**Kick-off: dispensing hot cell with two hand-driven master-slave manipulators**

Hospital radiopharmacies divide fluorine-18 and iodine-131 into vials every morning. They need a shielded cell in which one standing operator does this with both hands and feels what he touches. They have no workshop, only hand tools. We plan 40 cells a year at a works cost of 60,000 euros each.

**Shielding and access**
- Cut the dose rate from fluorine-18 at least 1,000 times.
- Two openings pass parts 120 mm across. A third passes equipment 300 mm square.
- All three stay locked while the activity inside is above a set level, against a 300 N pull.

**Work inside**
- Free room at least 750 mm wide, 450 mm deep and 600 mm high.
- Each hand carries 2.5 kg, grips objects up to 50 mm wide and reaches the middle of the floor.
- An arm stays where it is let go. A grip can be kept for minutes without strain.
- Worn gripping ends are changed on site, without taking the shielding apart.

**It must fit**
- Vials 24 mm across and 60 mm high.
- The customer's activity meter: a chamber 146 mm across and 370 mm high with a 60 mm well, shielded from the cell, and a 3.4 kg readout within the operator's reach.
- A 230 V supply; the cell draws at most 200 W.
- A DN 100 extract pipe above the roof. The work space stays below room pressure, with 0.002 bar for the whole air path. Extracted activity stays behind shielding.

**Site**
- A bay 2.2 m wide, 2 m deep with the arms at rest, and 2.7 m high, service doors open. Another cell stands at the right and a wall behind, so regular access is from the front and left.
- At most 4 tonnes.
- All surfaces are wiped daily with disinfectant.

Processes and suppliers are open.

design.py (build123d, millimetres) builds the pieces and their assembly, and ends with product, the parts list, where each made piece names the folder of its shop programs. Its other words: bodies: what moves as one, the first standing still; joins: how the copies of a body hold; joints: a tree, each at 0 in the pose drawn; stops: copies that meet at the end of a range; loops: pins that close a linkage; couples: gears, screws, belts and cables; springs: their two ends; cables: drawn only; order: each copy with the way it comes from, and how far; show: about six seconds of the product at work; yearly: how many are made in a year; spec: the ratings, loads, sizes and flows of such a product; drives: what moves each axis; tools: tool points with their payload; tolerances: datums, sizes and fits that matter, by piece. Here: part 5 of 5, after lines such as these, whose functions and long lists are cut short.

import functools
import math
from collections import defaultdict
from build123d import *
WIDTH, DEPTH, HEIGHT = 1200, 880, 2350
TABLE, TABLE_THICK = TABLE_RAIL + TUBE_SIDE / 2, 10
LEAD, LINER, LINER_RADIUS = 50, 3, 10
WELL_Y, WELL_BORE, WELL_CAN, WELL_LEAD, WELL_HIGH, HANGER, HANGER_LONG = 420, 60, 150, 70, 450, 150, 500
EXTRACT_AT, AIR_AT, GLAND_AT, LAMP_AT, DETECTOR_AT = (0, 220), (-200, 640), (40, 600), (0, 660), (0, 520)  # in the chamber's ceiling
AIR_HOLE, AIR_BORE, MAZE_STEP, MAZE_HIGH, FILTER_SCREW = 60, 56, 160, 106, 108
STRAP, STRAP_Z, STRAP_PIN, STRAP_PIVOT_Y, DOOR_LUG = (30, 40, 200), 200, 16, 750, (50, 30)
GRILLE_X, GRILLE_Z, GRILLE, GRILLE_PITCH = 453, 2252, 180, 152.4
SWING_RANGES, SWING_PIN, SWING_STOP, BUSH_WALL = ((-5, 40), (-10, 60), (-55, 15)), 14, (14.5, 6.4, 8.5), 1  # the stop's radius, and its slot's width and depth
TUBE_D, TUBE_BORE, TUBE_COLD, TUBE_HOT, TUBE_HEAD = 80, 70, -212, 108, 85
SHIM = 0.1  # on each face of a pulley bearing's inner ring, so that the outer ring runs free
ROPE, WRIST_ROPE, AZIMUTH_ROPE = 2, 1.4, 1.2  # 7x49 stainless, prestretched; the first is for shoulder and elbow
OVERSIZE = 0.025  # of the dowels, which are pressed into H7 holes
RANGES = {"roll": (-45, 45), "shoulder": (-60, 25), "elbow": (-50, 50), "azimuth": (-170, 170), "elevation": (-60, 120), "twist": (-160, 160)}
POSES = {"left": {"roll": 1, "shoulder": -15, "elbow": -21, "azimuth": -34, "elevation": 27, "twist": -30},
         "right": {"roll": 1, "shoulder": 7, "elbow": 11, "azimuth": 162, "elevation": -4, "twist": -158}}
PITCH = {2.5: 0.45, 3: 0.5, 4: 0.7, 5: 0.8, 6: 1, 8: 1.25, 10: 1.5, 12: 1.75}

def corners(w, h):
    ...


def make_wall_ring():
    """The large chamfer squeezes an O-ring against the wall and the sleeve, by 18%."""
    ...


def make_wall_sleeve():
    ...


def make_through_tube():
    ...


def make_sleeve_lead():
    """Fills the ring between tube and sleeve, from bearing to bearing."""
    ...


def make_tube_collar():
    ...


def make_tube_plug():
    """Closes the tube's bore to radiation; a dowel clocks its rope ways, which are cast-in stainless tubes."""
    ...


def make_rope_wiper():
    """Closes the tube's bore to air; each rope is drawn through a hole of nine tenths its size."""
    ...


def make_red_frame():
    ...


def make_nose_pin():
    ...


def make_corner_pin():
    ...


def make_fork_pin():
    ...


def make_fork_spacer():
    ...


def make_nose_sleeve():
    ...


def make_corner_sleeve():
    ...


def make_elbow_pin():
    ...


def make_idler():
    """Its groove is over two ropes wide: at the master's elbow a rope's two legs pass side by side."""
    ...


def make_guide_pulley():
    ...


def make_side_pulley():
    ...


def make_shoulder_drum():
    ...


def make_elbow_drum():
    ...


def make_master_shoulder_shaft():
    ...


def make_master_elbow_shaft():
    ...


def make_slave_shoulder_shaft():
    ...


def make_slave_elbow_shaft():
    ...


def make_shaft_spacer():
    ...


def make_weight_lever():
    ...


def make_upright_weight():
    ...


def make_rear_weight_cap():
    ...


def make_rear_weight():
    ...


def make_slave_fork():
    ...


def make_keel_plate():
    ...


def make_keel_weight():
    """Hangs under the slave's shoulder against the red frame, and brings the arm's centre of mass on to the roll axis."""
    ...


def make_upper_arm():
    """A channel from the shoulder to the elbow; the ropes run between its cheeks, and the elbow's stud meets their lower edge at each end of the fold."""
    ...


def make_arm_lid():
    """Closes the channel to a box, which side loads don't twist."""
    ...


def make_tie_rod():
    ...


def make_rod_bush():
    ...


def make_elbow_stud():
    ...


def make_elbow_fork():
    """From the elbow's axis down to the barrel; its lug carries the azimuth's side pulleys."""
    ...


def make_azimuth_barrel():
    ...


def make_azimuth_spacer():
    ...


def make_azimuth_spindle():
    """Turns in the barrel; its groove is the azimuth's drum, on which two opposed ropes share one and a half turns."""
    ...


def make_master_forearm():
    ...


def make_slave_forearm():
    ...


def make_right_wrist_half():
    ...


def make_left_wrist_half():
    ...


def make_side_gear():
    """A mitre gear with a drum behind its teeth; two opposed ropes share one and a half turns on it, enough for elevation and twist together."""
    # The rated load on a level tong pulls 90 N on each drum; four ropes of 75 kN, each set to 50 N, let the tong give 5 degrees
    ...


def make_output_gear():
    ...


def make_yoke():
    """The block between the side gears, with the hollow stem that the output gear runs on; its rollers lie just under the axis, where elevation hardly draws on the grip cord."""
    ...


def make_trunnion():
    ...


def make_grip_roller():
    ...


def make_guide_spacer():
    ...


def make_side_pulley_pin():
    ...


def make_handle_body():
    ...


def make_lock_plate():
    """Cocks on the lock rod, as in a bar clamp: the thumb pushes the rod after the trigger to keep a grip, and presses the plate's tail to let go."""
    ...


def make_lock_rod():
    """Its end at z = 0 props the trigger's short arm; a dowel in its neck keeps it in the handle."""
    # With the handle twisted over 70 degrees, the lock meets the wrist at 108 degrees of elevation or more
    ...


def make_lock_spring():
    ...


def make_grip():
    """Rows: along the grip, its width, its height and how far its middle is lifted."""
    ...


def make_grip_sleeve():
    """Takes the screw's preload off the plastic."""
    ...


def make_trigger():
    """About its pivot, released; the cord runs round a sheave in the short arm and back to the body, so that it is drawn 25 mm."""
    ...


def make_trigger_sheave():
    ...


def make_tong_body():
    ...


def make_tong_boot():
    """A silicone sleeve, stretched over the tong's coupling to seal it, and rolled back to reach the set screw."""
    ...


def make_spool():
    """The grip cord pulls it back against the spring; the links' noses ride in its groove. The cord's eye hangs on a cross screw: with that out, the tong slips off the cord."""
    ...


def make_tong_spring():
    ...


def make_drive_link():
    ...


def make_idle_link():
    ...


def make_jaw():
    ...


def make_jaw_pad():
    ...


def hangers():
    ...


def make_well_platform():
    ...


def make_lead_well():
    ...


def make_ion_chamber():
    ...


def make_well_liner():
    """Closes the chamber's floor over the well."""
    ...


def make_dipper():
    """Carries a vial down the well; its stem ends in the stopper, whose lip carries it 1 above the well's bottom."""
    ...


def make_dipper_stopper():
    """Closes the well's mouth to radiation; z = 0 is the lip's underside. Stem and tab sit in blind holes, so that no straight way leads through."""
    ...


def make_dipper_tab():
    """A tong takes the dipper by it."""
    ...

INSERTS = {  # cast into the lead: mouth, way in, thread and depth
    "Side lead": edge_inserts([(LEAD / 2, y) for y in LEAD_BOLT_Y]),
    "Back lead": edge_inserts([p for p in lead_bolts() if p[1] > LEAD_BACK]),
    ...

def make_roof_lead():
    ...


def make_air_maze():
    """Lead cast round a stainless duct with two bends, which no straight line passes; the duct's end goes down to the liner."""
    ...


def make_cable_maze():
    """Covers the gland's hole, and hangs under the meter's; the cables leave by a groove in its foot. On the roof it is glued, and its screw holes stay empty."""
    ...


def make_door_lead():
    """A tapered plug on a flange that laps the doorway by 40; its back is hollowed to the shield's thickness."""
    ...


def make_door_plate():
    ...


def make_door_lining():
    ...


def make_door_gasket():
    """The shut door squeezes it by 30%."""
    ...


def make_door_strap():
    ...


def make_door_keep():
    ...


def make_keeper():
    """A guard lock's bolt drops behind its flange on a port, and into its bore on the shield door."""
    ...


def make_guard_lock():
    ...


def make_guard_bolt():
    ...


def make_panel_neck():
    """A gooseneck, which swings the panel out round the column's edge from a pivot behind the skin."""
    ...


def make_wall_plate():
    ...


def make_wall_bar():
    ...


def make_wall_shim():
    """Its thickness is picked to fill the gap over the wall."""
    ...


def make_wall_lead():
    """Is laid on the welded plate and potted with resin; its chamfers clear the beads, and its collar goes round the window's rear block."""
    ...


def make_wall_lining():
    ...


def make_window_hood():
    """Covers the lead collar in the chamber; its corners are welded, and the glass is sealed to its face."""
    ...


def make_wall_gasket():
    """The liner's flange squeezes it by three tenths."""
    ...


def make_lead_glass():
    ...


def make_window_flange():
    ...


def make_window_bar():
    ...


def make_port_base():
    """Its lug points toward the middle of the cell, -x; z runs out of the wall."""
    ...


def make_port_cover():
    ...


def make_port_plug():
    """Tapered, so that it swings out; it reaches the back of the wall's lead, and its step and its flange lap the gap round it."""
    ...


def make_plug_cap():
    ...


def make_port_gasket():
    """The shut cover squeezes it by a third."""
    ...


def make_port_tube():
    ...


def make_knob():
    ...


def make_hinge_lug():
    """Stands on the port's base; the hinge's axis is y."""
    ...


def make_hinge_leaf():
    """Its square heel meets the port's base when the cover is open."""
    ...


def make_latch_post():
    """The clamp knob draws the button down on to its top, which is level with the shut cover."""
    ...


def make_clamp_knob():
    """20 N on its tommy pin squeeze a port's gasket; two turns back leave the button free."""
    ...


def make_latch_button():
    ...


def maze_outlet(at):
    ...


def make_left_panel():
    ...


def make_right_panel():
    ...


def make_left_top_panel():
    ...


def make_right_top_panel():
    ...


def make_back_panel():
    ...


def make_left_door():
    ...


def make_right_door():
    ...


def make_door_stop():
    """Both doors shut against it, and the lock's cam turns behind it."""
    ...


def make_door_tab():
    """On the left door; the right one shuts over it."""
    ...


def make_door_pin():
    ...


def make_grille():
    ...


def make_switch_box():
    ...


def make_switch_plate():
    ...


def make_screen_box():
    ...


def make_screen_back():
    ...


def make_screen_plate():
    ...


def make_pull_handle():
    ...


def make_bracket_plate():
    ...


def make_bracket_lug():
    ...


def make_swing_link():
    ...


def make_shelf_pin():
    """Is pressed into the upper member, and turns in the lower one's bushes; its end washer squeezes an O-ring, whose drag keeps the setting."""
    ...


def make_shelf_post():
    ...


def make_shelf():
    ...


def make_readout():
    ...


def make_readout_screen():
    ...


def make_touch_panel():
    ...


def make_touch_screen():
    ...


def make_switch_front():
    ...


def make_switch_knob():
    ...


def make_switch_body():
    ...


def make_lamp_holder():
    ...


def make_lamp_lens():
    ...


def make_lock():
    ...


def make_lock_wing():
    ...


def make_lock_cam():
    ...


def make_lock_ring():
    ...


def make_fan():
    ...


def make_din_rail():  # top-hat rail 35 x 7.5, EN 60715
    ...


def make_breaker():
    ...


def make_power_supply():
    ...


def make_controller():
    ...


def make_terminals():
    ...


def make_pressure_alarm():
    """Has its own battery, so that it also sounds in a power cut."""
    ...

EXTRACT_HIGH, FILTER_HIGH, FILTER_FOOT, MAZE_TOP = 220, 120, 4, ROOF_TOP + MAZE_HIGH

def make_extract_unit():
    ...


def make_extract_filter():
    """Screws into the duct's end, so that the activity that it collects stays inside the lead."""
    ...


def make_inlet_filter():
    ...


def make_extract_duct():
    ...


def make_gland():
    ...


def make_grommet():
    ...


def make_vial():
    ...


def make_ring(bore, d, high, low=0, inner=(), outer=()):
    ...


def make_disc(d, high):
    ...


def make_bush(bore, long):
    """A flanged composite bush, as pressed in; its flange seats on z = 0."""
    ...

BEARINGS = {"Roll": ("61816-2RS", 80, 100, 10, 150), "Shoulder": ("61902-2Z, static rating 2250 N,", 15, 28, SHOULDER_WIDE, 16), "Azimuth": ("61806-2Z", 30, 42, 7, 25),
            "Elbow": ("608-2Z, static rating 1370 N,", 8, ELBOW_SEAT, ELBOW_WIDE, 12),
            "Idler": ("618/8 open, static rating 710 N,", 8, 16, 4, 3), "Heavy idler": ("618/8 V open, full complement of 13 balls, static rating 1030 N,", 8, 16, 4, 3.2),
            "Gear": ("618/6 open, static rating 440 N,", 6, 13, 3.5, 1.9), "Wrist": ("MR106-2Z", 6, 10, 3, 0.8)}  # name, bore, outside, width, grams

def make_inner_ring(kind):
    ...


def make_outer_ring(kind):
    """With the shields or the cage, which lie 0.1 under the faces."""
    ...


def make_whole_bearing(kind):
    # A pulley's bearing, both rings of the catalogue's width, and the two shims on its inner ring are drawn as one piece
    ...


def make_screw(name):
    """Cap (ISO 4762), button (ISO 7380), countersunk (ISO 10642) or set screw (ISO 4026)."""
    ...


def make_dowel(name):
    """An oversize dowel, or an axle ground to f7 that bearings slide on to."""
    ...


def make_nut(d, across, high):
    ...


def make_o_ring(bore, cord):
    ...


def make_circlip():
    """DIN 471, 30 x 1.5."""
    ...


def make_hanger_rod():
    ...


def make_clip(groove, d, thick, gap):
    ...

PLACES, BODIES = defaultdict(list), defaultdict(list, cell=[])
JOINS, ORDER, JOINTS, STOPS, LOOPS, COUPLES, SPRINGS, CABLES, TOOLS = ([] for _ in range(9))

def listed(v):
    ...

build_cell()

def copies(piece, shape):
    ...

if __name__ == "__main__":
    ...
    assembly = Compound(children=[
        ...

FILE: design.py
        *copies("Roof lead", make_roof_lead()),  # Roof lead
        *copies("Air maze", make_air_maze()),  # Air maze
        *copies("Extract filter", make_extract_filter()),  # Extract filter
        *copies("Gland", make_gland()),  # Gland
        *copies("Gland nut", make_nut(20, 26, 6)),  # Gland nut
        *copies("Cable maze", make_cable_maze()),  # Cable maze
        *copies("Well liner", make_well_liner()),  # Well liner
        *copies("Dipper", make_dipper()),  # Dipper
        *copies("Dipper stopper", make_dipper_stopper()),  # Dipper stopper
        *copies("Dipper tab", make_dipper_tab()),  # Dipper tab
        *copies("Vial", make_vial()),  # Vial
        *copies("Well platform", make_well_platform()),  # Well platform
        *copies("Lead well", make_lead_well()),  # Lead well
        *copies("Ion chamber", make_ion_chamber()),  # Ion chamber
        *copies("Hanger rod", make_hanger_rod()),  # Hanger rod
        *copies("Nut M10", make_nut(10, 16, 8.4)),  # Nut M10
        *copies("Wall plate", make_wall_plate()),  # Wall plate
        *copies("Wall bar", make_wall_bar()),  # Wall bar
        *copies("Port base", make_port_base()),  # Port base
        *copies("Hinge lug", make_hinge_lug()),  # Hinge lug
        *copies("Latch post", make_latch_post()),  # Latch post
        *copies("Port tube", make_port_tube()),  # Port tube
        *copies("Wall lead", make_wall_lead()),  # Wall lead
        *copies("Wall lining", make_wall_lining()),  # Wall lining
        *copies("Window hood", make_window_hood()),  # Window hood
        *copies("Wall gasket", make_wall_gasket()),  # Wall gasket
        *copies("Lead glass", make_lead_glass()),  # Lead glass
        *copies("Window flange", make_window_flange()),  # Window flange
        *copies("Window bar", make_window_bar()),  # Window bar
        *copies("Port cover", make_port_cover()),  # Port cover
        *copies("Hinge leaf", make_hinge_leaf()),  # Hinge leaf
        *copies("Port plug", make_port_plug()),  # Port plug
        *copies("Plug cap", make_plug_cap()),  # Plug cap
        *copies("Keeper", make_keeper()),  # Keeper
        *copies("Port gasket", make_port_gasket()),  # Port gasket
        *copies("Knob", make_knob()),  # Knob
        *copies("Guard lock", make_guard_lock()),  # Guard lock
        *copies("Guard bolt", make_guard_bolt()),  # Guard bolt
        *copies("Latch button", make_latch_button()),  # Latch button
        *copies("Clamp washer", make_ring(8.4, 16, 1.6)),  # Clamp washer
        *copies("Clamp knob", make_clamp_knob()),  # Clamp knob
        *copies("Sleeve O-ring", make_o_ring(119.5, 3)),  # Sleeve O-ring
        *copies("Wall ring", make_wall_ring()),  # Wall ring
        *copies("Wall sleeve", make_wall_sleeve()),  # Wall sleeve
        *copies("Sleeve lead", make_sleeve_lead()),  # Sleeve lead
        *copies("Roll bearing outer ring", make_outer_ring("Roll")),  # Roll bearing outer ring
        *copies("Roll bearing inner ring", make_inner_ring("Roll")),  # Roll bearing inner ring
        *copies("Shaft seal", make_ring(TUBE_HEAD - 0.3, 100, 9)),  # Shaft seal
        *copies("Through tube", make_through_tube()),  # Through tube
        *copies("Tube plug", make_tube_plug()),  # Tube plug
        *copies("Rope wiper", make_rope_wiper()),  # Rope wiper
        *copies("Tube collar", make_tube_collar()),  # Tube collar
        *copies("Slave fork", make_slave_fork()),  # Slave fork
        *copies("Idler bearing", make_whole_bearing("Idler")),  # Idler bearing
        *copies("Heavy idler bearing", make_whole_bearing("Heavy idler")),  # Heavy idler bearing
        *copies("Idler", make_idler()),  # Idler
        *copies("Fork spacer", make_fork_spacer()),  # Fork spacer
        *copies("Fork pin", make_fork_pin()),  # Fork pin

        *copies("Keel plate", make_keel_plate()),  # Keel plate
        *copies("Keel weight", make_keel_weight()),  # Keel weight
        *copies("Shoulder bearing outer ring", make_outer_ring("Shoulder")),  # Shoulder bearing outer ring
        *copies("Shoulder bearing inner ring", make_inner_ring("Shoulder")),  # Shoulder bearing inner ring
        *copies("Azimuth spindle", make_azimuth_spindle()),  # Azimuth spindle
        *copies("Azimuth bearing outer ring", make_outer_ring("Azimuth")),  # Azimuth bearing outer ring
        *copies("Azimuth bearing inner ring", make_inner_ring("Azimuth")),  # Azimuth bearing inner ring
        *copies("Azimuth spacer", make_azimuth_spacer()),  # Azimuth spacer
        *copies("Circlip", make_circlip()),  # Circlip
        *copies("Azimuth barrel", make_azimuth_barrel()),  # Azimuth barrel
        *copies("Elbow fork", make_elbow_fork()),  # Elbow fork
        *copies("Side pulley pin", make_side_pulley_pin()),  # Side pulley pin
        *copies("Side pulley bearing", make_whole_bearing("Gear")),  # Side pulley bearing
        *copies("Side pulley", make_side_pulley()),  # Side pulley
        *copies("Guide pulley bearing", make_whole_bearing("Wrist")),  # Guide pulley bearing
        *copies("Guide pulley", make_guide_pulley()),  # Guide pulley
        *copies("Elbow stud", make_elbow_stud()),  # Elbow stud
        *copies("Slave forearm", make_slave_forearm()),  # Slave forearm
        *copies("Yoke", make_yoke()),  # Yoke
        *copies("Grip roller", make_grip_roller()),  # Grip roller
        *copies("Trunnion", make_trunnion()),  # Trunnion
        *copies("Gear bearing outer ring", make_outer_ring("Gear")),  # Gear bearing outer ring
        *copies("Gear bearing inner ring", make_inner_ring("Gear")),  # Gear bearing inner ring
        *copies("Output gear", make_output_gear()),  # Output gear
        *copies("Wrist bearing outer ring", make_outer_ring("Wrist")),  # Wrist bearing outer ring
        *copies("Wrist bearing inner ring", make_inner_ring("Wrist")),  # Wrist bearing inner ring
        *copies("E-clip", make_clip(4, 9, 0.7, 3.3)),  # E-clip
        *copies("Side gear", make_side_gear()),  # Side gear
        *copies("Trunnion shim", make_ring(6, 8, 0.3)),  # Trunnion shim
        *copies("Left wrist half", make_left_wrist_half()),  # Left wrist half
        *copies("Guide spacer", make_guide_spacer()),  # Guide spacer
        *copies("Right wrist half", make_right_wrist_half()),  # Right wrist half
        *copies("Tong boot", make_tong_boot()),  # Tong boot
        *copies("Tong body", make_tong_body()),  # Tong body
        *copies("Spool", make_spool()),  # Spool
        *copies("Tong spring", make_tong_spring()),  # Tong spring
        *copies("Drive link", make_drive_link()),  # Drive link
        *copies("Idle link", make_idle_link()),  # Idle link
        *copies("Jaw", make_jaw()),  # Jaw
        *copies("Jaw pad", make_jaw_pad()),  # Jaw pad
        *copies("Upper arm", make_upper_arm()),  # Upper arm
        *copies("Arm lid", make_arm_lid()),  # Arm lid
        *copies("Elbow pin", make_elbow_pin()),  # Elbow pin
        *copies("Elbow bearing outer ring", make_outer_ring("Elbow")),  # Elbow bearing outer ring
        *copies("Elbow bearing inner ring", make_inner_ring("Elbow")),  # Elbow bearing inner ring
        *copies("Shoulder drum", make_shoulder_drum()),  # Shoulder drum
        *copies("Elbow drum", make_elbow_drum()),  # Elbow drum
        *copies("Tie rod", make_tie_rod()),  # Tie rod
        *copies("Rod bush", make_rod_bush()),  # Rod bush
        *copies("Washer M3", make_ring(3.2, 7, 0.5)),  # Washer M3
        *copies("Slave shoulder shaft", make_slave_shoulder_shaft()),  # Slave shoulder shaft
        *copies("Slave elbow shaft", make_slave_elbow_shaft()),  # Slave elbow shaft
        *copies("Red frame", make_red_frame()),  # Red frame
        *copies("Nose sleeve", make_nose_sleeve()),  # Nose sleeve
        *copies("Nose pin", make_nose_pin()),  # Nose pin
        *copies("Corner sleeve", make_corner_sleeve()),  # Corner sleeve
        *copies("Corner pin", make_corner_pin()),  # Corner pin
        *copies("Shaft spacer", make_shaft_spacer()),  # Shaft spacer
        *copies("Master forearm", make_master_forearm()),  # Master forearm
        *copies("Trigger", make_trigger()),  # Trigger
        *copies("Trigger sheave", make_trigger_sheave()),  # Trigger sheave
        *copies("Handle body", make_handle_body()),  # Handle body
        *copies("Lock spring", make_lock_spring()),  # Lock spring
        *copies("Lock plate", make_lock_plate()),  # Lock plate
        *copies("Lock rod", make_lock_rod()),  # Lock rod
        *copies("Grip", make_grip()),  # Grip
        *copies("Grip sleeve", make_grip_sleeve()),  # Grip sleeve
        *copies("Grip washer", make_ring(6.4, 11, 1.6)),  # Grip washer
        *copies("Master shoulder shaft", make_master_shoulder_shaft()),  # Master shoulder shaft
        *copies("Master elbow shaft", make_master_elbow_shaft()),  # Master elbow shaft
        *copies("Rope adjuster", make_ring(ROPE + 0.2, 3.6, 14, -14)),  # Rope adjuster
        *copies("Weight lever", make_weight_lever()),  # Weight lever
        *copies("Rear weight", make_rear_weight()),  # Rear weight
        *copies("Rear weight cap", make_rear_weight_cap()),  # Rear weight cap
        *copies("Upright weight", make_upright_weight()),  # Upright weight
        *copies("Wall shim", make_wall_shim()),  # Wall shim
        *copies("Door plate", make_door_plate()),  # Door plate
        *copies("Door strap", make_door_strap()),  # Door strap
        *copies("Door bush", make_bush(STRAP_PIN, 17)),  # Door bush
        *copies("Door lead", make_door_lead()),  # Door lead
        *copies("Door lining", make_door_lining()),  # Door lining
        *copies("Door gasket", make_door_gasket()),  # Door gasket
        *copies("Door keep", make_door_keep()),  # Door keep
        *copies("Switch box", make_switch_box()),  # Switch box
        *copies("Screen box", make_screen_box()),  # Screen box
        *copies("Screen back", make_screen_back()),  # Screen back
        *copies("Door stop", make_door_stop()),  # Door stop
        *copies("Door washer", make_ring(6.4, 12, 1.6)),  # Door washer
        *copies("Left door", make_left_door()),  # Left door
        *copies("Door tab", make_door_tab()),  # Door tab
        *copies("Door pin", make_door_pin()),  # Door pin
        *copies("Right door", make_right_door()),  # Right door
        *copies("Lock", make_lock()),  # Lock
        *copies("Lock wing", make_lock_wing()),  # Lock wing
        *copies("Lock ring", make_lock_ring()),  # Lock ring
        *copies("Lock cam", make_lock_cam()),  # Lock cam
        *copies("DIN rail", make_din_rail()),  # DIN rail
        *copies("Terminals", make_terminals()),  # Terminals
        *copies("Breaker", make_breaker()),  # Breaker
        *copies("Power supply", make_power_supply()),  # Power supply
        *copies("Controller", make_controller()),  # Controller
        *copies("Pressure alarm", make_pressure_alarm()),  # Pressure alarm
        *copies("Grommet", make_grommet()),  # Grommet
        *copies("Fan", make_fan()),  # Fan
        *copies("Grille", make_grille()),  # Grille
        *copies("Switch plate", make_switch_plate()),  # Switch plate
        *copies("Switch front", make_switch_front()),  # Switch front
        *copies("Switch knob", make_switch_knob()),  # Switch knob
        *copies("Ring nut", make_ring(22, 29, 6)),  # Ring nut
        *copies("Lamp holder", make_lamp_holder()),  # Lamp holder
        *copies("Lamp lens", make_lamp_lens()),  # Lamp lens
        *copies("Switch body", make_switch_body()),  # Switch body
        *copies("Screen plate", make_screen_plate()),  # Screen plate
        *copies("Touch panel", make_touch_panel()),  # Touch panel
        *copies("Touch screen", make_touch_screen()),  # Touch screen
        *copies("Inlet filter", make_inlet_filter()),  # Inlet filter
        *copies("Extract unit", make_extract_unit()),  # Extract unit
        *copies("Extract duct", make_extract_duct()),  # Extract duct
        *copies("Bracket plate", make_bracket_plate()),  # Bracket plate
        *copies("Bracket lug", make_bracket_lug()),  # Bracket lug
        *copies("Shelf bush", make_bush(SWING_PIN, 12)),  # Shelf bush
        *copies("Swing link", make_swing_link()),  # Swing link
        *copies("Shelf pin", make_shelf_pin()),  # Shelf pin
        *copies("Friction ring", make_o_ring(SWING_PIN, 2.5)),  # Friction ring
        *copies("Shelf washer", make_ring(8.4, 24, 2)),  # Shelf washer
        *copies("Shelf", make_shelf()),  # Shelf
        *copies("Shelf post", make_shelf_post()),  # Shelf post
        *copies("Readout", make_readout()),  # Readout
        *copies("Readout screen", make_readout_screen()),  # Readout screen
        *copies("Left panel", make_left_panel()),  # Left panel
        *copies("Panel neck", make_panel_neck()),  # Panel neck
        *copies("Pull handle", make_pull_handle()),  # Pull handle
        *copies("Panel magnet", make_disc(12, 10)),  # Panel magnet
        *copies("Left top panel", make_left_top_panel()),  # Left top panel
        *copies("Right panel", make_right_panel()),  # Right panel
        *copies("Right top panel", make_right_top_panel()),  # Right top panel
        *copies("Back panel", make_back_panel()),  # Back panel
        *copies("Axle 6x45", make_dowel("Axle 6x45")),  # Axle 6x45
        *copies("Axle 8x75", make_dowel("Axle 8x75")),  # Axle 8x75
        *copies("Button screw M3x5", make_screw("Button screw M3x5")),  # Button screw M3x5
        *copies("Button screw M3x6", make_screw("Button screw M3x6")),  # Button screw M3x6
        *copies("Button screw M3x8", make_screw("Button screw M3x8")),  # Button screw M3x8
        *copies("Button screw M4x12", make_screw("Button screw M4x12")),  # Button screw M4x12
        *copies("Button screw M4x6", make_screw("Button screw M4x6")),  # Button screw M4x6
        *copies("Button screw M4x8", make_screw("Button screw M4x8")),  # Button screw M4x8
        *copies("Button screw M5x10", make_screw("Button screw M5x10")),  # Button screw M5x10
        *copies("Button screw M5x16", make_screw("Button screw M5x16")),  # Button screw M5x16
        *copies("Button screw M5x8", make_screw("Button screw M5x8")),  # Button screw M5x8
        *copies("Button screw M6x16", make_screw("Button screw M6x16")),  # Button screw M6x16
        *copies("Button screw M8x12", make_screw("Button screw M8x12")),  # Button screw M8x12
        *copies("Cap screw M10x100", make_screw("Cap screw M10x100")),  # Cap screw M10x100
        *copies("Cap screw M10x120", make_screw("Cap screw M10x120")),  # Cap screw M10x120
        *copies("Cap screw M10x30", make_screw("Cap screw M10x30")),  # Cap screw M10x30
        *copies("Cap screw M10x50", make_screw("Cap screw M10x50")),  # Cap screw M10x50
        *copies("Cap screw M10x70", make_screw("Cap screw M10x70")),  # Cap screw M10x70
        *copies("Cap screw M10x80", make_screw("Cap screw M10x80")),  # Cap screw M10x80
        *copies("Cap screw M3x20", make_screw("Cap screw M3x20")),  # Cap screw M3x20
        *copies("Cap screw M4x12", make_screw("Cap screw M4x12")),  # Cap screw M4x12
        *copies("Cap screw M4x16", make_screw("Cap screw M4x16")),  # Cap screw M4x16
        *copies("Cap screw M4x20", make_screw("Cap screw M4x20")),  # Cap screw M4x20
        *copies("Cap screw M6x25", make_screw("Cap screw M6x25")),  # Cap screw M6x25
        *copies("Cap screw M6x30", make_screw("Cap screw M6x30")),  # Cap screw M6x30
        *copies("Cap screw M6x50", make_screw("Cap screw M6x50")),  # Cap screw M6x50
        *copies("Cap screw M6x90", make_screw("Cap screw M6x90")),  # Cap screw M6x90
        *copies("Cap screw M8x45", make_screw("Cap screw M8x45")),  # Cap screw M8x45
        *copies("Countersunk screw M5x20", make_screw("Countersunk screw M5x20")),  # Countersunk screw M5x20
        *copies("Dowel 16x70", make_dowel("Dowel 16x70")),  # Dowel 16x70
        *copies("Dowel 2.5x6", make_dowel("Dowel 2.5x6")),  # Dowel 2.5x6
        *copies("Dowel 2.5x8", make_dowel("Dowel 2.5x8")),  # Dowel 2.5x8
        *copies("Dowel 2x14", make_dowel("Dowel 2x14")),  # Dowel 2x14
        *copies("Dowel 2x4", make_dowel("Dowel 2x4")),  # Dowel 2x4
        *copies("Dowel 2x6", make_dowel("Dowel 2x6")),  # Dowel 2x6
        *copies("Dowel 3x10", make_dowel("Dowel 3x10")),  # Dowel 3x10
        *copies("Dowel 3x12", make_dowel("Dowel 3x12")),  # Dowel 3x12
        *copies("Dowel 3x26", make_dowel("Dowel 3x26")),  # Dowel 3x26
        *copies("Dowel 3x8", make_dowel("Dowel 3x8")),  # Dowel 3x8
        *copies("Dowel 4x10", make_dowel("Dowel 4x10")),  # Dowel 4x10
        *copies("Dowel 4x26", make_dowel("Dowel 4x26")),  # Dowel 4x26
        *copies("Dowel 4x32", make_dowel("Dowel 4x32")),  # Dowel 4x32
        *copies("Dowel 4x50", make_dowel("Dowel 4x50")),  # Dowel 4x50
        *copies("Dowel 6x20", make_dowel("Dowel 6x20")),  # Dowel 6x20
        *copies("Dowel 6x24", make_dowel("Dowel 6x24")),  # Dowel 6x24
        *copies("Dowel 6x28", make_dowel("Dowel 6x28")),  # Dowel 6x28
        *copies("Dowel 8x75", make_dowel("Dowel 8x75")),  # Dowel 8x75
        *copies("Set screw M2.5x6", make_screw("Set screw M2.5x6")),  # Set screw M2.5x6
        *copies("Set screw M3x12", make_screw("Set screw M3x12")),  # Set screw M3x12
        *copies("Set screw M4x4", make_screw("Set screw M4x4")),  # Set screw M4x4
        *copies("Set screw M4x5", make_screw("Set screw M4x5")),  # Set screw M4x5
        *copies("Set screw M4x6", make_screw("Set screw M4x6")),  # Set screw M4x6
        *copies("Set screw M6x10", make_screw("Set screw M6x10")),  # Set screw M6x10
        *copies("Set screw M8x35", make_screw("Set screw M8x35")),  # Set screw M8x35
    ])

STAINLESS, ALUMINIUM, STEEL = "stainless steel 304", "aluminium 6061-T6", "mild steel S235"
MADE = [  # material, finish, pieces
    (STEEL, "grey paint", "Post, Side rail, Wall rail, Back rail, Bearer, Table, Sill, Deck, Well platform, Foot plate, Door lug, Panel lug, Panel keep, Door plate, Door strap"),
    (STEEL, "#6b7a8a paint", "Upright weight, Rear weight, Rear weight cap"),
    (STAINLESS, "stainless steel", "Left column, Right column, Plinth, Band, Lintel, Hood, Hood cheek, Roof, Switch box, Switch plate, Screen box, Screen plate, Grille, Left door, Right door, Door pin, Door stop, Door tab, "
     "Left panel, Right panel, Left top panel, Right top panel, Back panel, Pull handle, Wall plate, Wall bar, Window flange, Window bar, Port base, Port tube, Port cover, Hinge lug, Hinge leaf, Latch post, "
     "Latch button, Knob, Bracket plate, Bracket backing, Bracket lug, Shelf, Shelf post, Wall ring, Wall sleeve, Through tube, Tube collar, Weight lever, Tie rod, Shaft spacer, Grip sleeve, Jaw, "
     "Clamp knob, Keeper, Dipper tab, Door keep, Panel neck, Wall shim, Screen back, Shelf pin, Keel plate, Keel weight, Nose sleeve, Corner sleeve"),
    ("stainless steel 316", "stainless steel", "Liner, Liner end, Liner flange, Wall lining, Doorway end, Door lining, Window hood"),
    ("stainless steel 420", "stainless steel", "Nose pin, Corner pin, Fork pin, Lock plate, Elbow pin, Side pulley pin"),
    ("stainless steel 420", "stainless steel", "Elbow drum, Elbow stud, Master shoulder shaft, Slave shoulder shaft, Yoke, Trunnion, Side gear, Output gear, Drive link, Idle link"),
    ("phosphor bronze", "bronze", "Master elbow shaft, Slave elbow shaft, Rod bush, Trigger sheave, Grip roller, Spool"),
    ("aluminium A356", "#8e1b2c paint", "Red frame"),
    (ALUMINIUM, "aluminium", "Swing link, Slave fork, Arm lid, Master forearm, Slave forearm, Left wrist half, Right wrist half, Handle body, Tong body, Idler, Guide pulley, Side pulley, Guide spacer, Fork spacer"),
    ("aluminium 7075-T6", "aluminium", "Shoulder drum, Upper arm, Elbow fork, Azimuth barrel, Azimuth spacer, Azimuth spindle, Trigger"),
    ("PA12", "black plastic", "Grip"),
    ("silicone", "white rubber", "Tong boot"),
    ("foam", "white rubber", "Wall gasket, Port gasket, Door gasket"),
    ("rubber EPDM", "black rubber", "Jaw pad, Rope wiper"),
    ("stainless steel 304", "stainless steel", "Tong spring, Lock spring"),
    ("stainless steel 420", "ground steel", "Lock rod"),
    (STEEL, "steel", "Rail spacer"),
]
READOUT, TOUCH = "activity meter readout with 8-inch touch screen 230 V 40 W", "7-inch touch panel 24 V 10 W with its clamp set"
SWITCH, LAMP = "rotary main switch 230 V 20 A, two poles, red and yellow, 22 mm", "pilot lamp 24 V 0.5 W green, 22 mm, with legend disc"
LOCK = "quarter-turn wing lock 22 mm with detent, clamp nut and adjustable cam 45"
GUARD = "sealed solenoid bolt 24 V 8 W, spring-locked, stroke 12, with door and bolt contacts and M12 plug"
UNITS = {  # what it is sold as, material, finish, grams
    "Floor lead": ("cast lead shield slab 50 mm, floor", "lead", "dark grey paint", 370000),
    "Side lead": ("cast lead shield slab 50 mm, side", "lead", "dark grey paint", 280000),
    "Back lead": ("cast lead shield slab 50 mm, back", "lead", "dark grey paint", 415000),
    "Roof lead": ("cast lead shield slab 50 mm, roof", "lead", "dark grey paint", 361000),
    "Wall lead": ("cast lead shield slab 50 mm, front", "lead", "dark grey paint", 341000),
    "Doorway lead": ("cast lead shield slab 50 mm, side with doorway", "lead", "dark grey paint", 181000),
    "Door lead": ("cast lead shield slab 50 mm, stepped door", "lead", "dark grey paint", 163000),
    "Rail lead": ("cast lead bar 70 x 70", "lead", "dark grey paint", 50000),
    "Sleeve lead": ("cast lead ring 81 x 94", "lead", "dark grey paint", 1550),
    "Air maze": ("cast lead duct shield 50 mm round a stainless dog-leg duct", "lead", "dark grey paint", 60500),
    "Cable maze": ("cast lead cable shield 50 mm", "lead", "dark grey paint", 17000),
    "Plug cap": ("lead rod 15 x 30", "lead", "grey paint", 59),
    "Lead well": ("cast lead well shield 70 mm", "lead", "dark grey paint", 261000),
    "Lead glass": ("stepped lead glass block 240 x 240 x 125, 5.2 g/cm3", "glass", "clear", 33000),
    "Port plug": ("cast lead port plug 70 mm, stepped and flanged, painted", "lead", "grey paint", 22000),
    "Tube plug": ("cast lead plug 80 mm with eleven rope ways", "lead", "dark grey paint", 3400),
    "Well liner": ("well liner of the activity meter", "acrylic", "clear", 150),
    "Dipper": ("vial dipper of the activity meter, cut to 303 long", "acrylic", "clear", 57),
    "Dipper stopper": ("cast lead stopper 50 x 54 with lip 80 x 18, painted", "lead", "grey paint", 1790),
    "Guard lock": (GUARD, "stainless steel", "stainless steel", 380), "Guard bolt": (GUARD, "stainless steel", "stainless steel", 17),
    "Extract filter": ("screw-in filter cartridge, HEPA and charcoal, 110 x 50", "PP", "white plastic", 220),
    "Shelf bush": ("flanged composite bush 14 x 16 x 12, flange 22", "mild steel strip with sintered bronze and PTFE lining", "tin-plated steel", 5.6),
    "Door bush": ("flanged composite bush 16 x 18 x 17, flange 24", "mild steel strip with sintered bronze and PTFE lining", "tin-plated steel", 8.4),
    "Trunnion shim": ("shim ring 6 x 8 x 0.3 for miniature bearings", "stainless steel", "stainless steel", 0.05),
    "Shelf washer": ("large washer ISO7093 M8, 24 x 2", "stainless steel", "stainless steel", 6.2),
    "Inlet filter": ("HEPA inlet filter 150 x 150, with a hose nipple on its chamber side", "stainless steel", "stainless steel", 1500),
    "Ion chamber": ("well-type ionisation chamber of the activity meter", "aluminium", "aluminium", 8000),
    "Readout": (READOUT, "ABS", "#d6d3cb plastic", 3400), "Readout screen": (READOUT, "glass", "#f0837a plastic", 44),
    "Touch panel": (TOUCH, "ABS", "black plastic", 550), "Touch screen": (TOUCH, "glass", "#dfe4fa plastic", 27),
    "Switch front": (SWITCH, "PA6", "yellow plastic", 30), "Switch knob": (SWITCH, "PA6", "red plastic", 25), "Switch body": (SWITCH, "PA6", "black plastic", 130),
    "Lamp holder": (LAMP, "PA6", "#7d9a3a plastic", 20), "Lamp lens": (LAMP, "PC", "#20d070 plastic", 4),
    "Fan": ("fan 180 x 180 x 65, 24 V 12 W, M4 inserts on 152.4", "PBT", "black plastic", 900),
    "Extract unit": ("HEPA filter with extract fan 230 V 60 W", "stainless steel", "stainless steel", 7000),
    "Chamber lamp": ("LED bar lamp 24 V 8 W", "aluminium", "white plastic", 180),
    "Detector": ("semiconductor gamma detector 24 V 1 W, 50 keV to 1.5 MeV", "aluminium", "aluminium", 150),
    "DIN rail": ("DIN rail 35 x 7.5, 300 long", "steel", "zinc steel", 100),
    "Terminals": ("terminal blocks L, N and earth 10 A, with DIN rail clip", "PA6", "grey plastic", 80),
    "Breaker": ("circuit breaker with earth-leakage trip 230 V 10 A, with DIN rail clip", "PA6", "white plastic", 220),
    "Power supply": ("power supply 230 V to 24 V 75 W, with DIN rail clip", "aluminium", "aluminium", 510),
    "Controller": ("programmable controller 24 V 6 W with relay outputs, with DIN rail clip", "ABS", "dark grey plastic", 370),
    "Pressure alarm": ("low-pressure alarm 20 to 300 Pa with 9 V battery, 85 dB sounder and self-ending mute, with DIN rail clip", "ABS", "white plastic", 200),
    "Extract duct": ("stainless air duct DN 100 with lip seal", "stainless steel", "stainless steel", 350), "Ring nut": ("fixing ring M22 x 1 for 22 mm controls", "PA6", "black plastic", 2),
    "Gland": ("cable gland M20 x 1.5", "PA6", "black plastic", 12), "Gland nut": ("lock nut M20 x 1.5 for a cable gland", "PA6", "black plastic", 2),
    "Grommet": ("rubber grommet for a 25 mm hole, 25 x 19, 2 mm panel", "rubber", "black rubber", 3),
    "Lock": (LOCK, "zinc", "chrome", 60), "Lock wing": (LOCK, "zinc", "chrome", 38), "Lock ring": (LOCK, "zinc", "chrome", 10), "Lock cam": (LOCK, "steel", "zinc steel", 18),
    "Weld stud": ("weld stud M6 x 12, ISO 13918 PT, stainless steel", "stainless steel 304", "stainless steel", 2.7),
    "Ring terminal": ("crimp ring terminal M6, blue, 1.5-2.5 mm2", "copper, tinned", "tin", 1.1),
    "Grip washer": ("small washer M6, ISO 7092", "stainless steel", "stainless steel", 0.8),
    "Shaft seal": ("rotary shaft seal 85 x 100 x 9, FKM", "rubber", "black rubber", 35),
    "Circlip": ("shaft circlip DIN 471 30 x 1.5", "stainless spring steel", "stainless steel", 3),
    "Rope adjuster": ("swaged wire rope adjuster M3", "stainless steel", "stainless steel", 2),
    "Vial": ("injection vial 15 mL", "glass", "clear", 14),
}
PINS = {"Dowel": f"hardened dowel pin {{}} x {{}}, {OVERSIZE} oversize, stainless steel", "Axle": "hardened and ground pin {} x {}, f7, stainless steel"}
STANDARDS = {"Cap screw": "ISO4762", "Button screw": "ISO7380", "Countersunk screw": "ISO10642", "Set screw": "ISO4026", "Nut": "ISO4032", "Lock nut": "ISO7040", "Washer": "ISO7089", "Clinch nut": "CLINCH"}

pieces = {name: {"folder": name.lower().replace(" ", "_"), "material": material, "finish": finish} for material, finish, names in MADE for name in names.split(", ")}
pieces |= {name: dict(zip(("bought", "material", "finish", "grams"), unit)) for name, unit in UNITS.items()}
pieces |= {name: {"bought": name.replace(word, norm), "finish": "stainless steel"} for name in PLACES for word, norm in STANDARDS.items() if name.startswith(word)}
pieces |= {name: {"bought": sold.format(*name.split()[1].split("x")), "material": "stainless steel 420", "finish": "stainless steel"} for name in PLACES for word, sold in PINS.items() if name.startswith(word)}
pieces |= {"E-clip": {"bought": "DIN6799 4", "finish": "stainless steel"}, "Clamp washer": {"bought": "NYLON M8"}, "Friction ring": {"bought": "ORING 14x2.5"}, "Panel magnet": {"bought": "MAGNET 12x10"}}
pieces |= {"Sleeve O-ring": {"bought": "ORING 119.5x3"}, "Door washer": {"bought": "NYLON M6"}, "Hanger rod": {"bought": f"ROD M10x{HANGER_LONG}"}}
PULLEY_BEARINGS = {"Idler": "Idler bearing", "Heavy idler": "Heavy idler bearing", "Gear": "Side pulley bearing", "Wrist": "Guide pulley bearing"}
for kind, (code, bore, outside, wide, grams) in BEARINGS.items():
    bearing = {"bought": f"stainless ball bearing {code} {bore} x {outside} x {wide}", "material": "stainless bearing steel", "finish": "ground steel"}
    pieces |= {f"{kind} bearing {ring} ring": {**bearing, "grams": grams * share} for ring, share in (("outer", 0.6), ("inner", 0.4)) if f"{kind} bearing {ring} ring" in PLACES}
    if kind in PULLEY_BEARINGS:
        pieces[PULLEY_BEARINGS[kind]] = {**bearing, "bought": bearing["bought"] + f", for a pulley, with two shim rings {SHIM}", "grams": grams}
pieces["Fan"]["threads"] = [{"male": False, "d": 4, "pitch": 0.7, "from": [x, y, 0], "to": [x, y, -16]} for x, y in corners(GRILLE_PITCH, GRILLE_PITCH)]
for name, male, d, pitch, start, end in (("Gland", True, 20, 1.5, 0, -10), ("Gland nut", False, 20, 1.5, 0, 6), ("Switch front", True, 22, 1, 0, -8), ("Lamp holder", True, 22, 1, 0, -15), ("Ring nut", False, 22, 1, 0, 6),
                                        ("Lock", True, 22, 1.5, 0, -22), ("Lock ring", False, 22, 1.5, 0, 6), ("Lock wing", False, 5, 0.8, -25, -13),
                                        ("Weld stud", True, 6, 1, 2, 12), ("Extract filter", True, AIR_BORE, 2, 0, 12), ("Air maze", False, AIR_BORE, 2, -LEAD - LINER, 16 - LEAD - LINER)):
    pieces[name]["threads"] = [{"male": male, "d": d, "pitch": pitch, "from": [0, 0, start], "to": [0, 0, end]}]
for name, cast_in in INSERTS.items():
    pieces[name].setdefault("threads", []).extend({"male": False, "d": d, "pitch": PITCH[d], "from": listed(at), "to": listed(Vector(at) + way * deep)} for at, way, d, deep in cast_in)
pieces["Table"]["threads"] = [{"male": False, "d": 10, "pitch": PITCH[10], "from": [*p, TABLE], "to": [*p, TABLE + TABLE_THICK]} for p in hangers()]
pieces["Vial"]["prop"] = True
pieces["Circlip"]["flexible"] = True


def pose_to(seconds, left, right):
    return {"move": {f"{side} {motion}": a - POSES[side].get(motion, 0) for side, angles in zip(POSES, (left, right)) for motion, a in zip([*RANGES, "grip"], angles)}, "seconds": seconds}


product = {
    "name": "Dispensing hot cell with two articulated master-slave manipulators",
    "yearly": 40,
    "pieces": pieces,
    "bodies": dict(BODIES),
    "joins": JOINS,
    "tolerances": {"together": [["Azimuth barrel", "Azimuth spacer"]]},  # the stop pins' holes are reamed through both at assembly
    "joints": JOINTS,
    "stops": STOPS,
    "loops": LOOPS,
    "couples": COUPLES,
    "springs": SPRINGS,
    "tools": TOOLS,
    "drives": [],
    # The arms are worked by hand: they have no motor, brake or encoder, and their 22 ropes come first in the list.
    # 230 V 10 A rail: roof gland > terminals > main switch > breaker > 24 V supply, activity meter's readout (40 W) and, through a relay of the controller, extract fan (60 W).
    # 24 V 3.2 A rail, 2.8 A drawn at most: supply > controller > pilot lamp, touch panel, two hood fans, chamber lamp, three guard locks (outputs), gamma detector and the locks' contacts (inputs).
    # Interlock: a guard lock is drawn from the touch panel, two at most at a time, and only below the detector's threshold; without power all stay locked. The ion chamber's lead goes to the readout.
    # Earth: terminals > a stud on the welded frame, which the skins are welded or screwed to, and a stud on the switch plate.
    "cables": CABLES,
    "order": ORDER,
    "show": [
        pose_to(1.5, (0, 5, 10, -90, 80, 0, 0), (0, -10, 0, 90, 80, 0, 0)),
        pose_to(1.5, (-12, -30, -5, -90, 70, 0, 0), (10, -10, 20, 90, 80, 0, 0)),
        pose_to(0.6, (-12, -30, -5, -90, 70, 0, 20.5), (10, -10, 20, 90, 80, 0, 20.5)),
        pose_to(1.5, (0, 15, 15, -90, 80, 0, 20.5), (0, 10, 10, 20, 60, 0, 20.5)),
        pose_to(1.2, (0, 15, 15, -90, 80, 130, 20.5), (0, 0, 10, 20, 20, -90, 0)),
    ],
    "spec": {"volts": 230, "watts": 200, "grams": 3450000,
             "flows": [{"of": "air", "bar": 0.002, "in": [*maze_outlet(AIR_AT), MAZE_TOP + FILTER_HIGH - 5], "out": [*maze_outlet(EXTRACT_AT), HEIGHT - 5], "bore": 50}]},
}
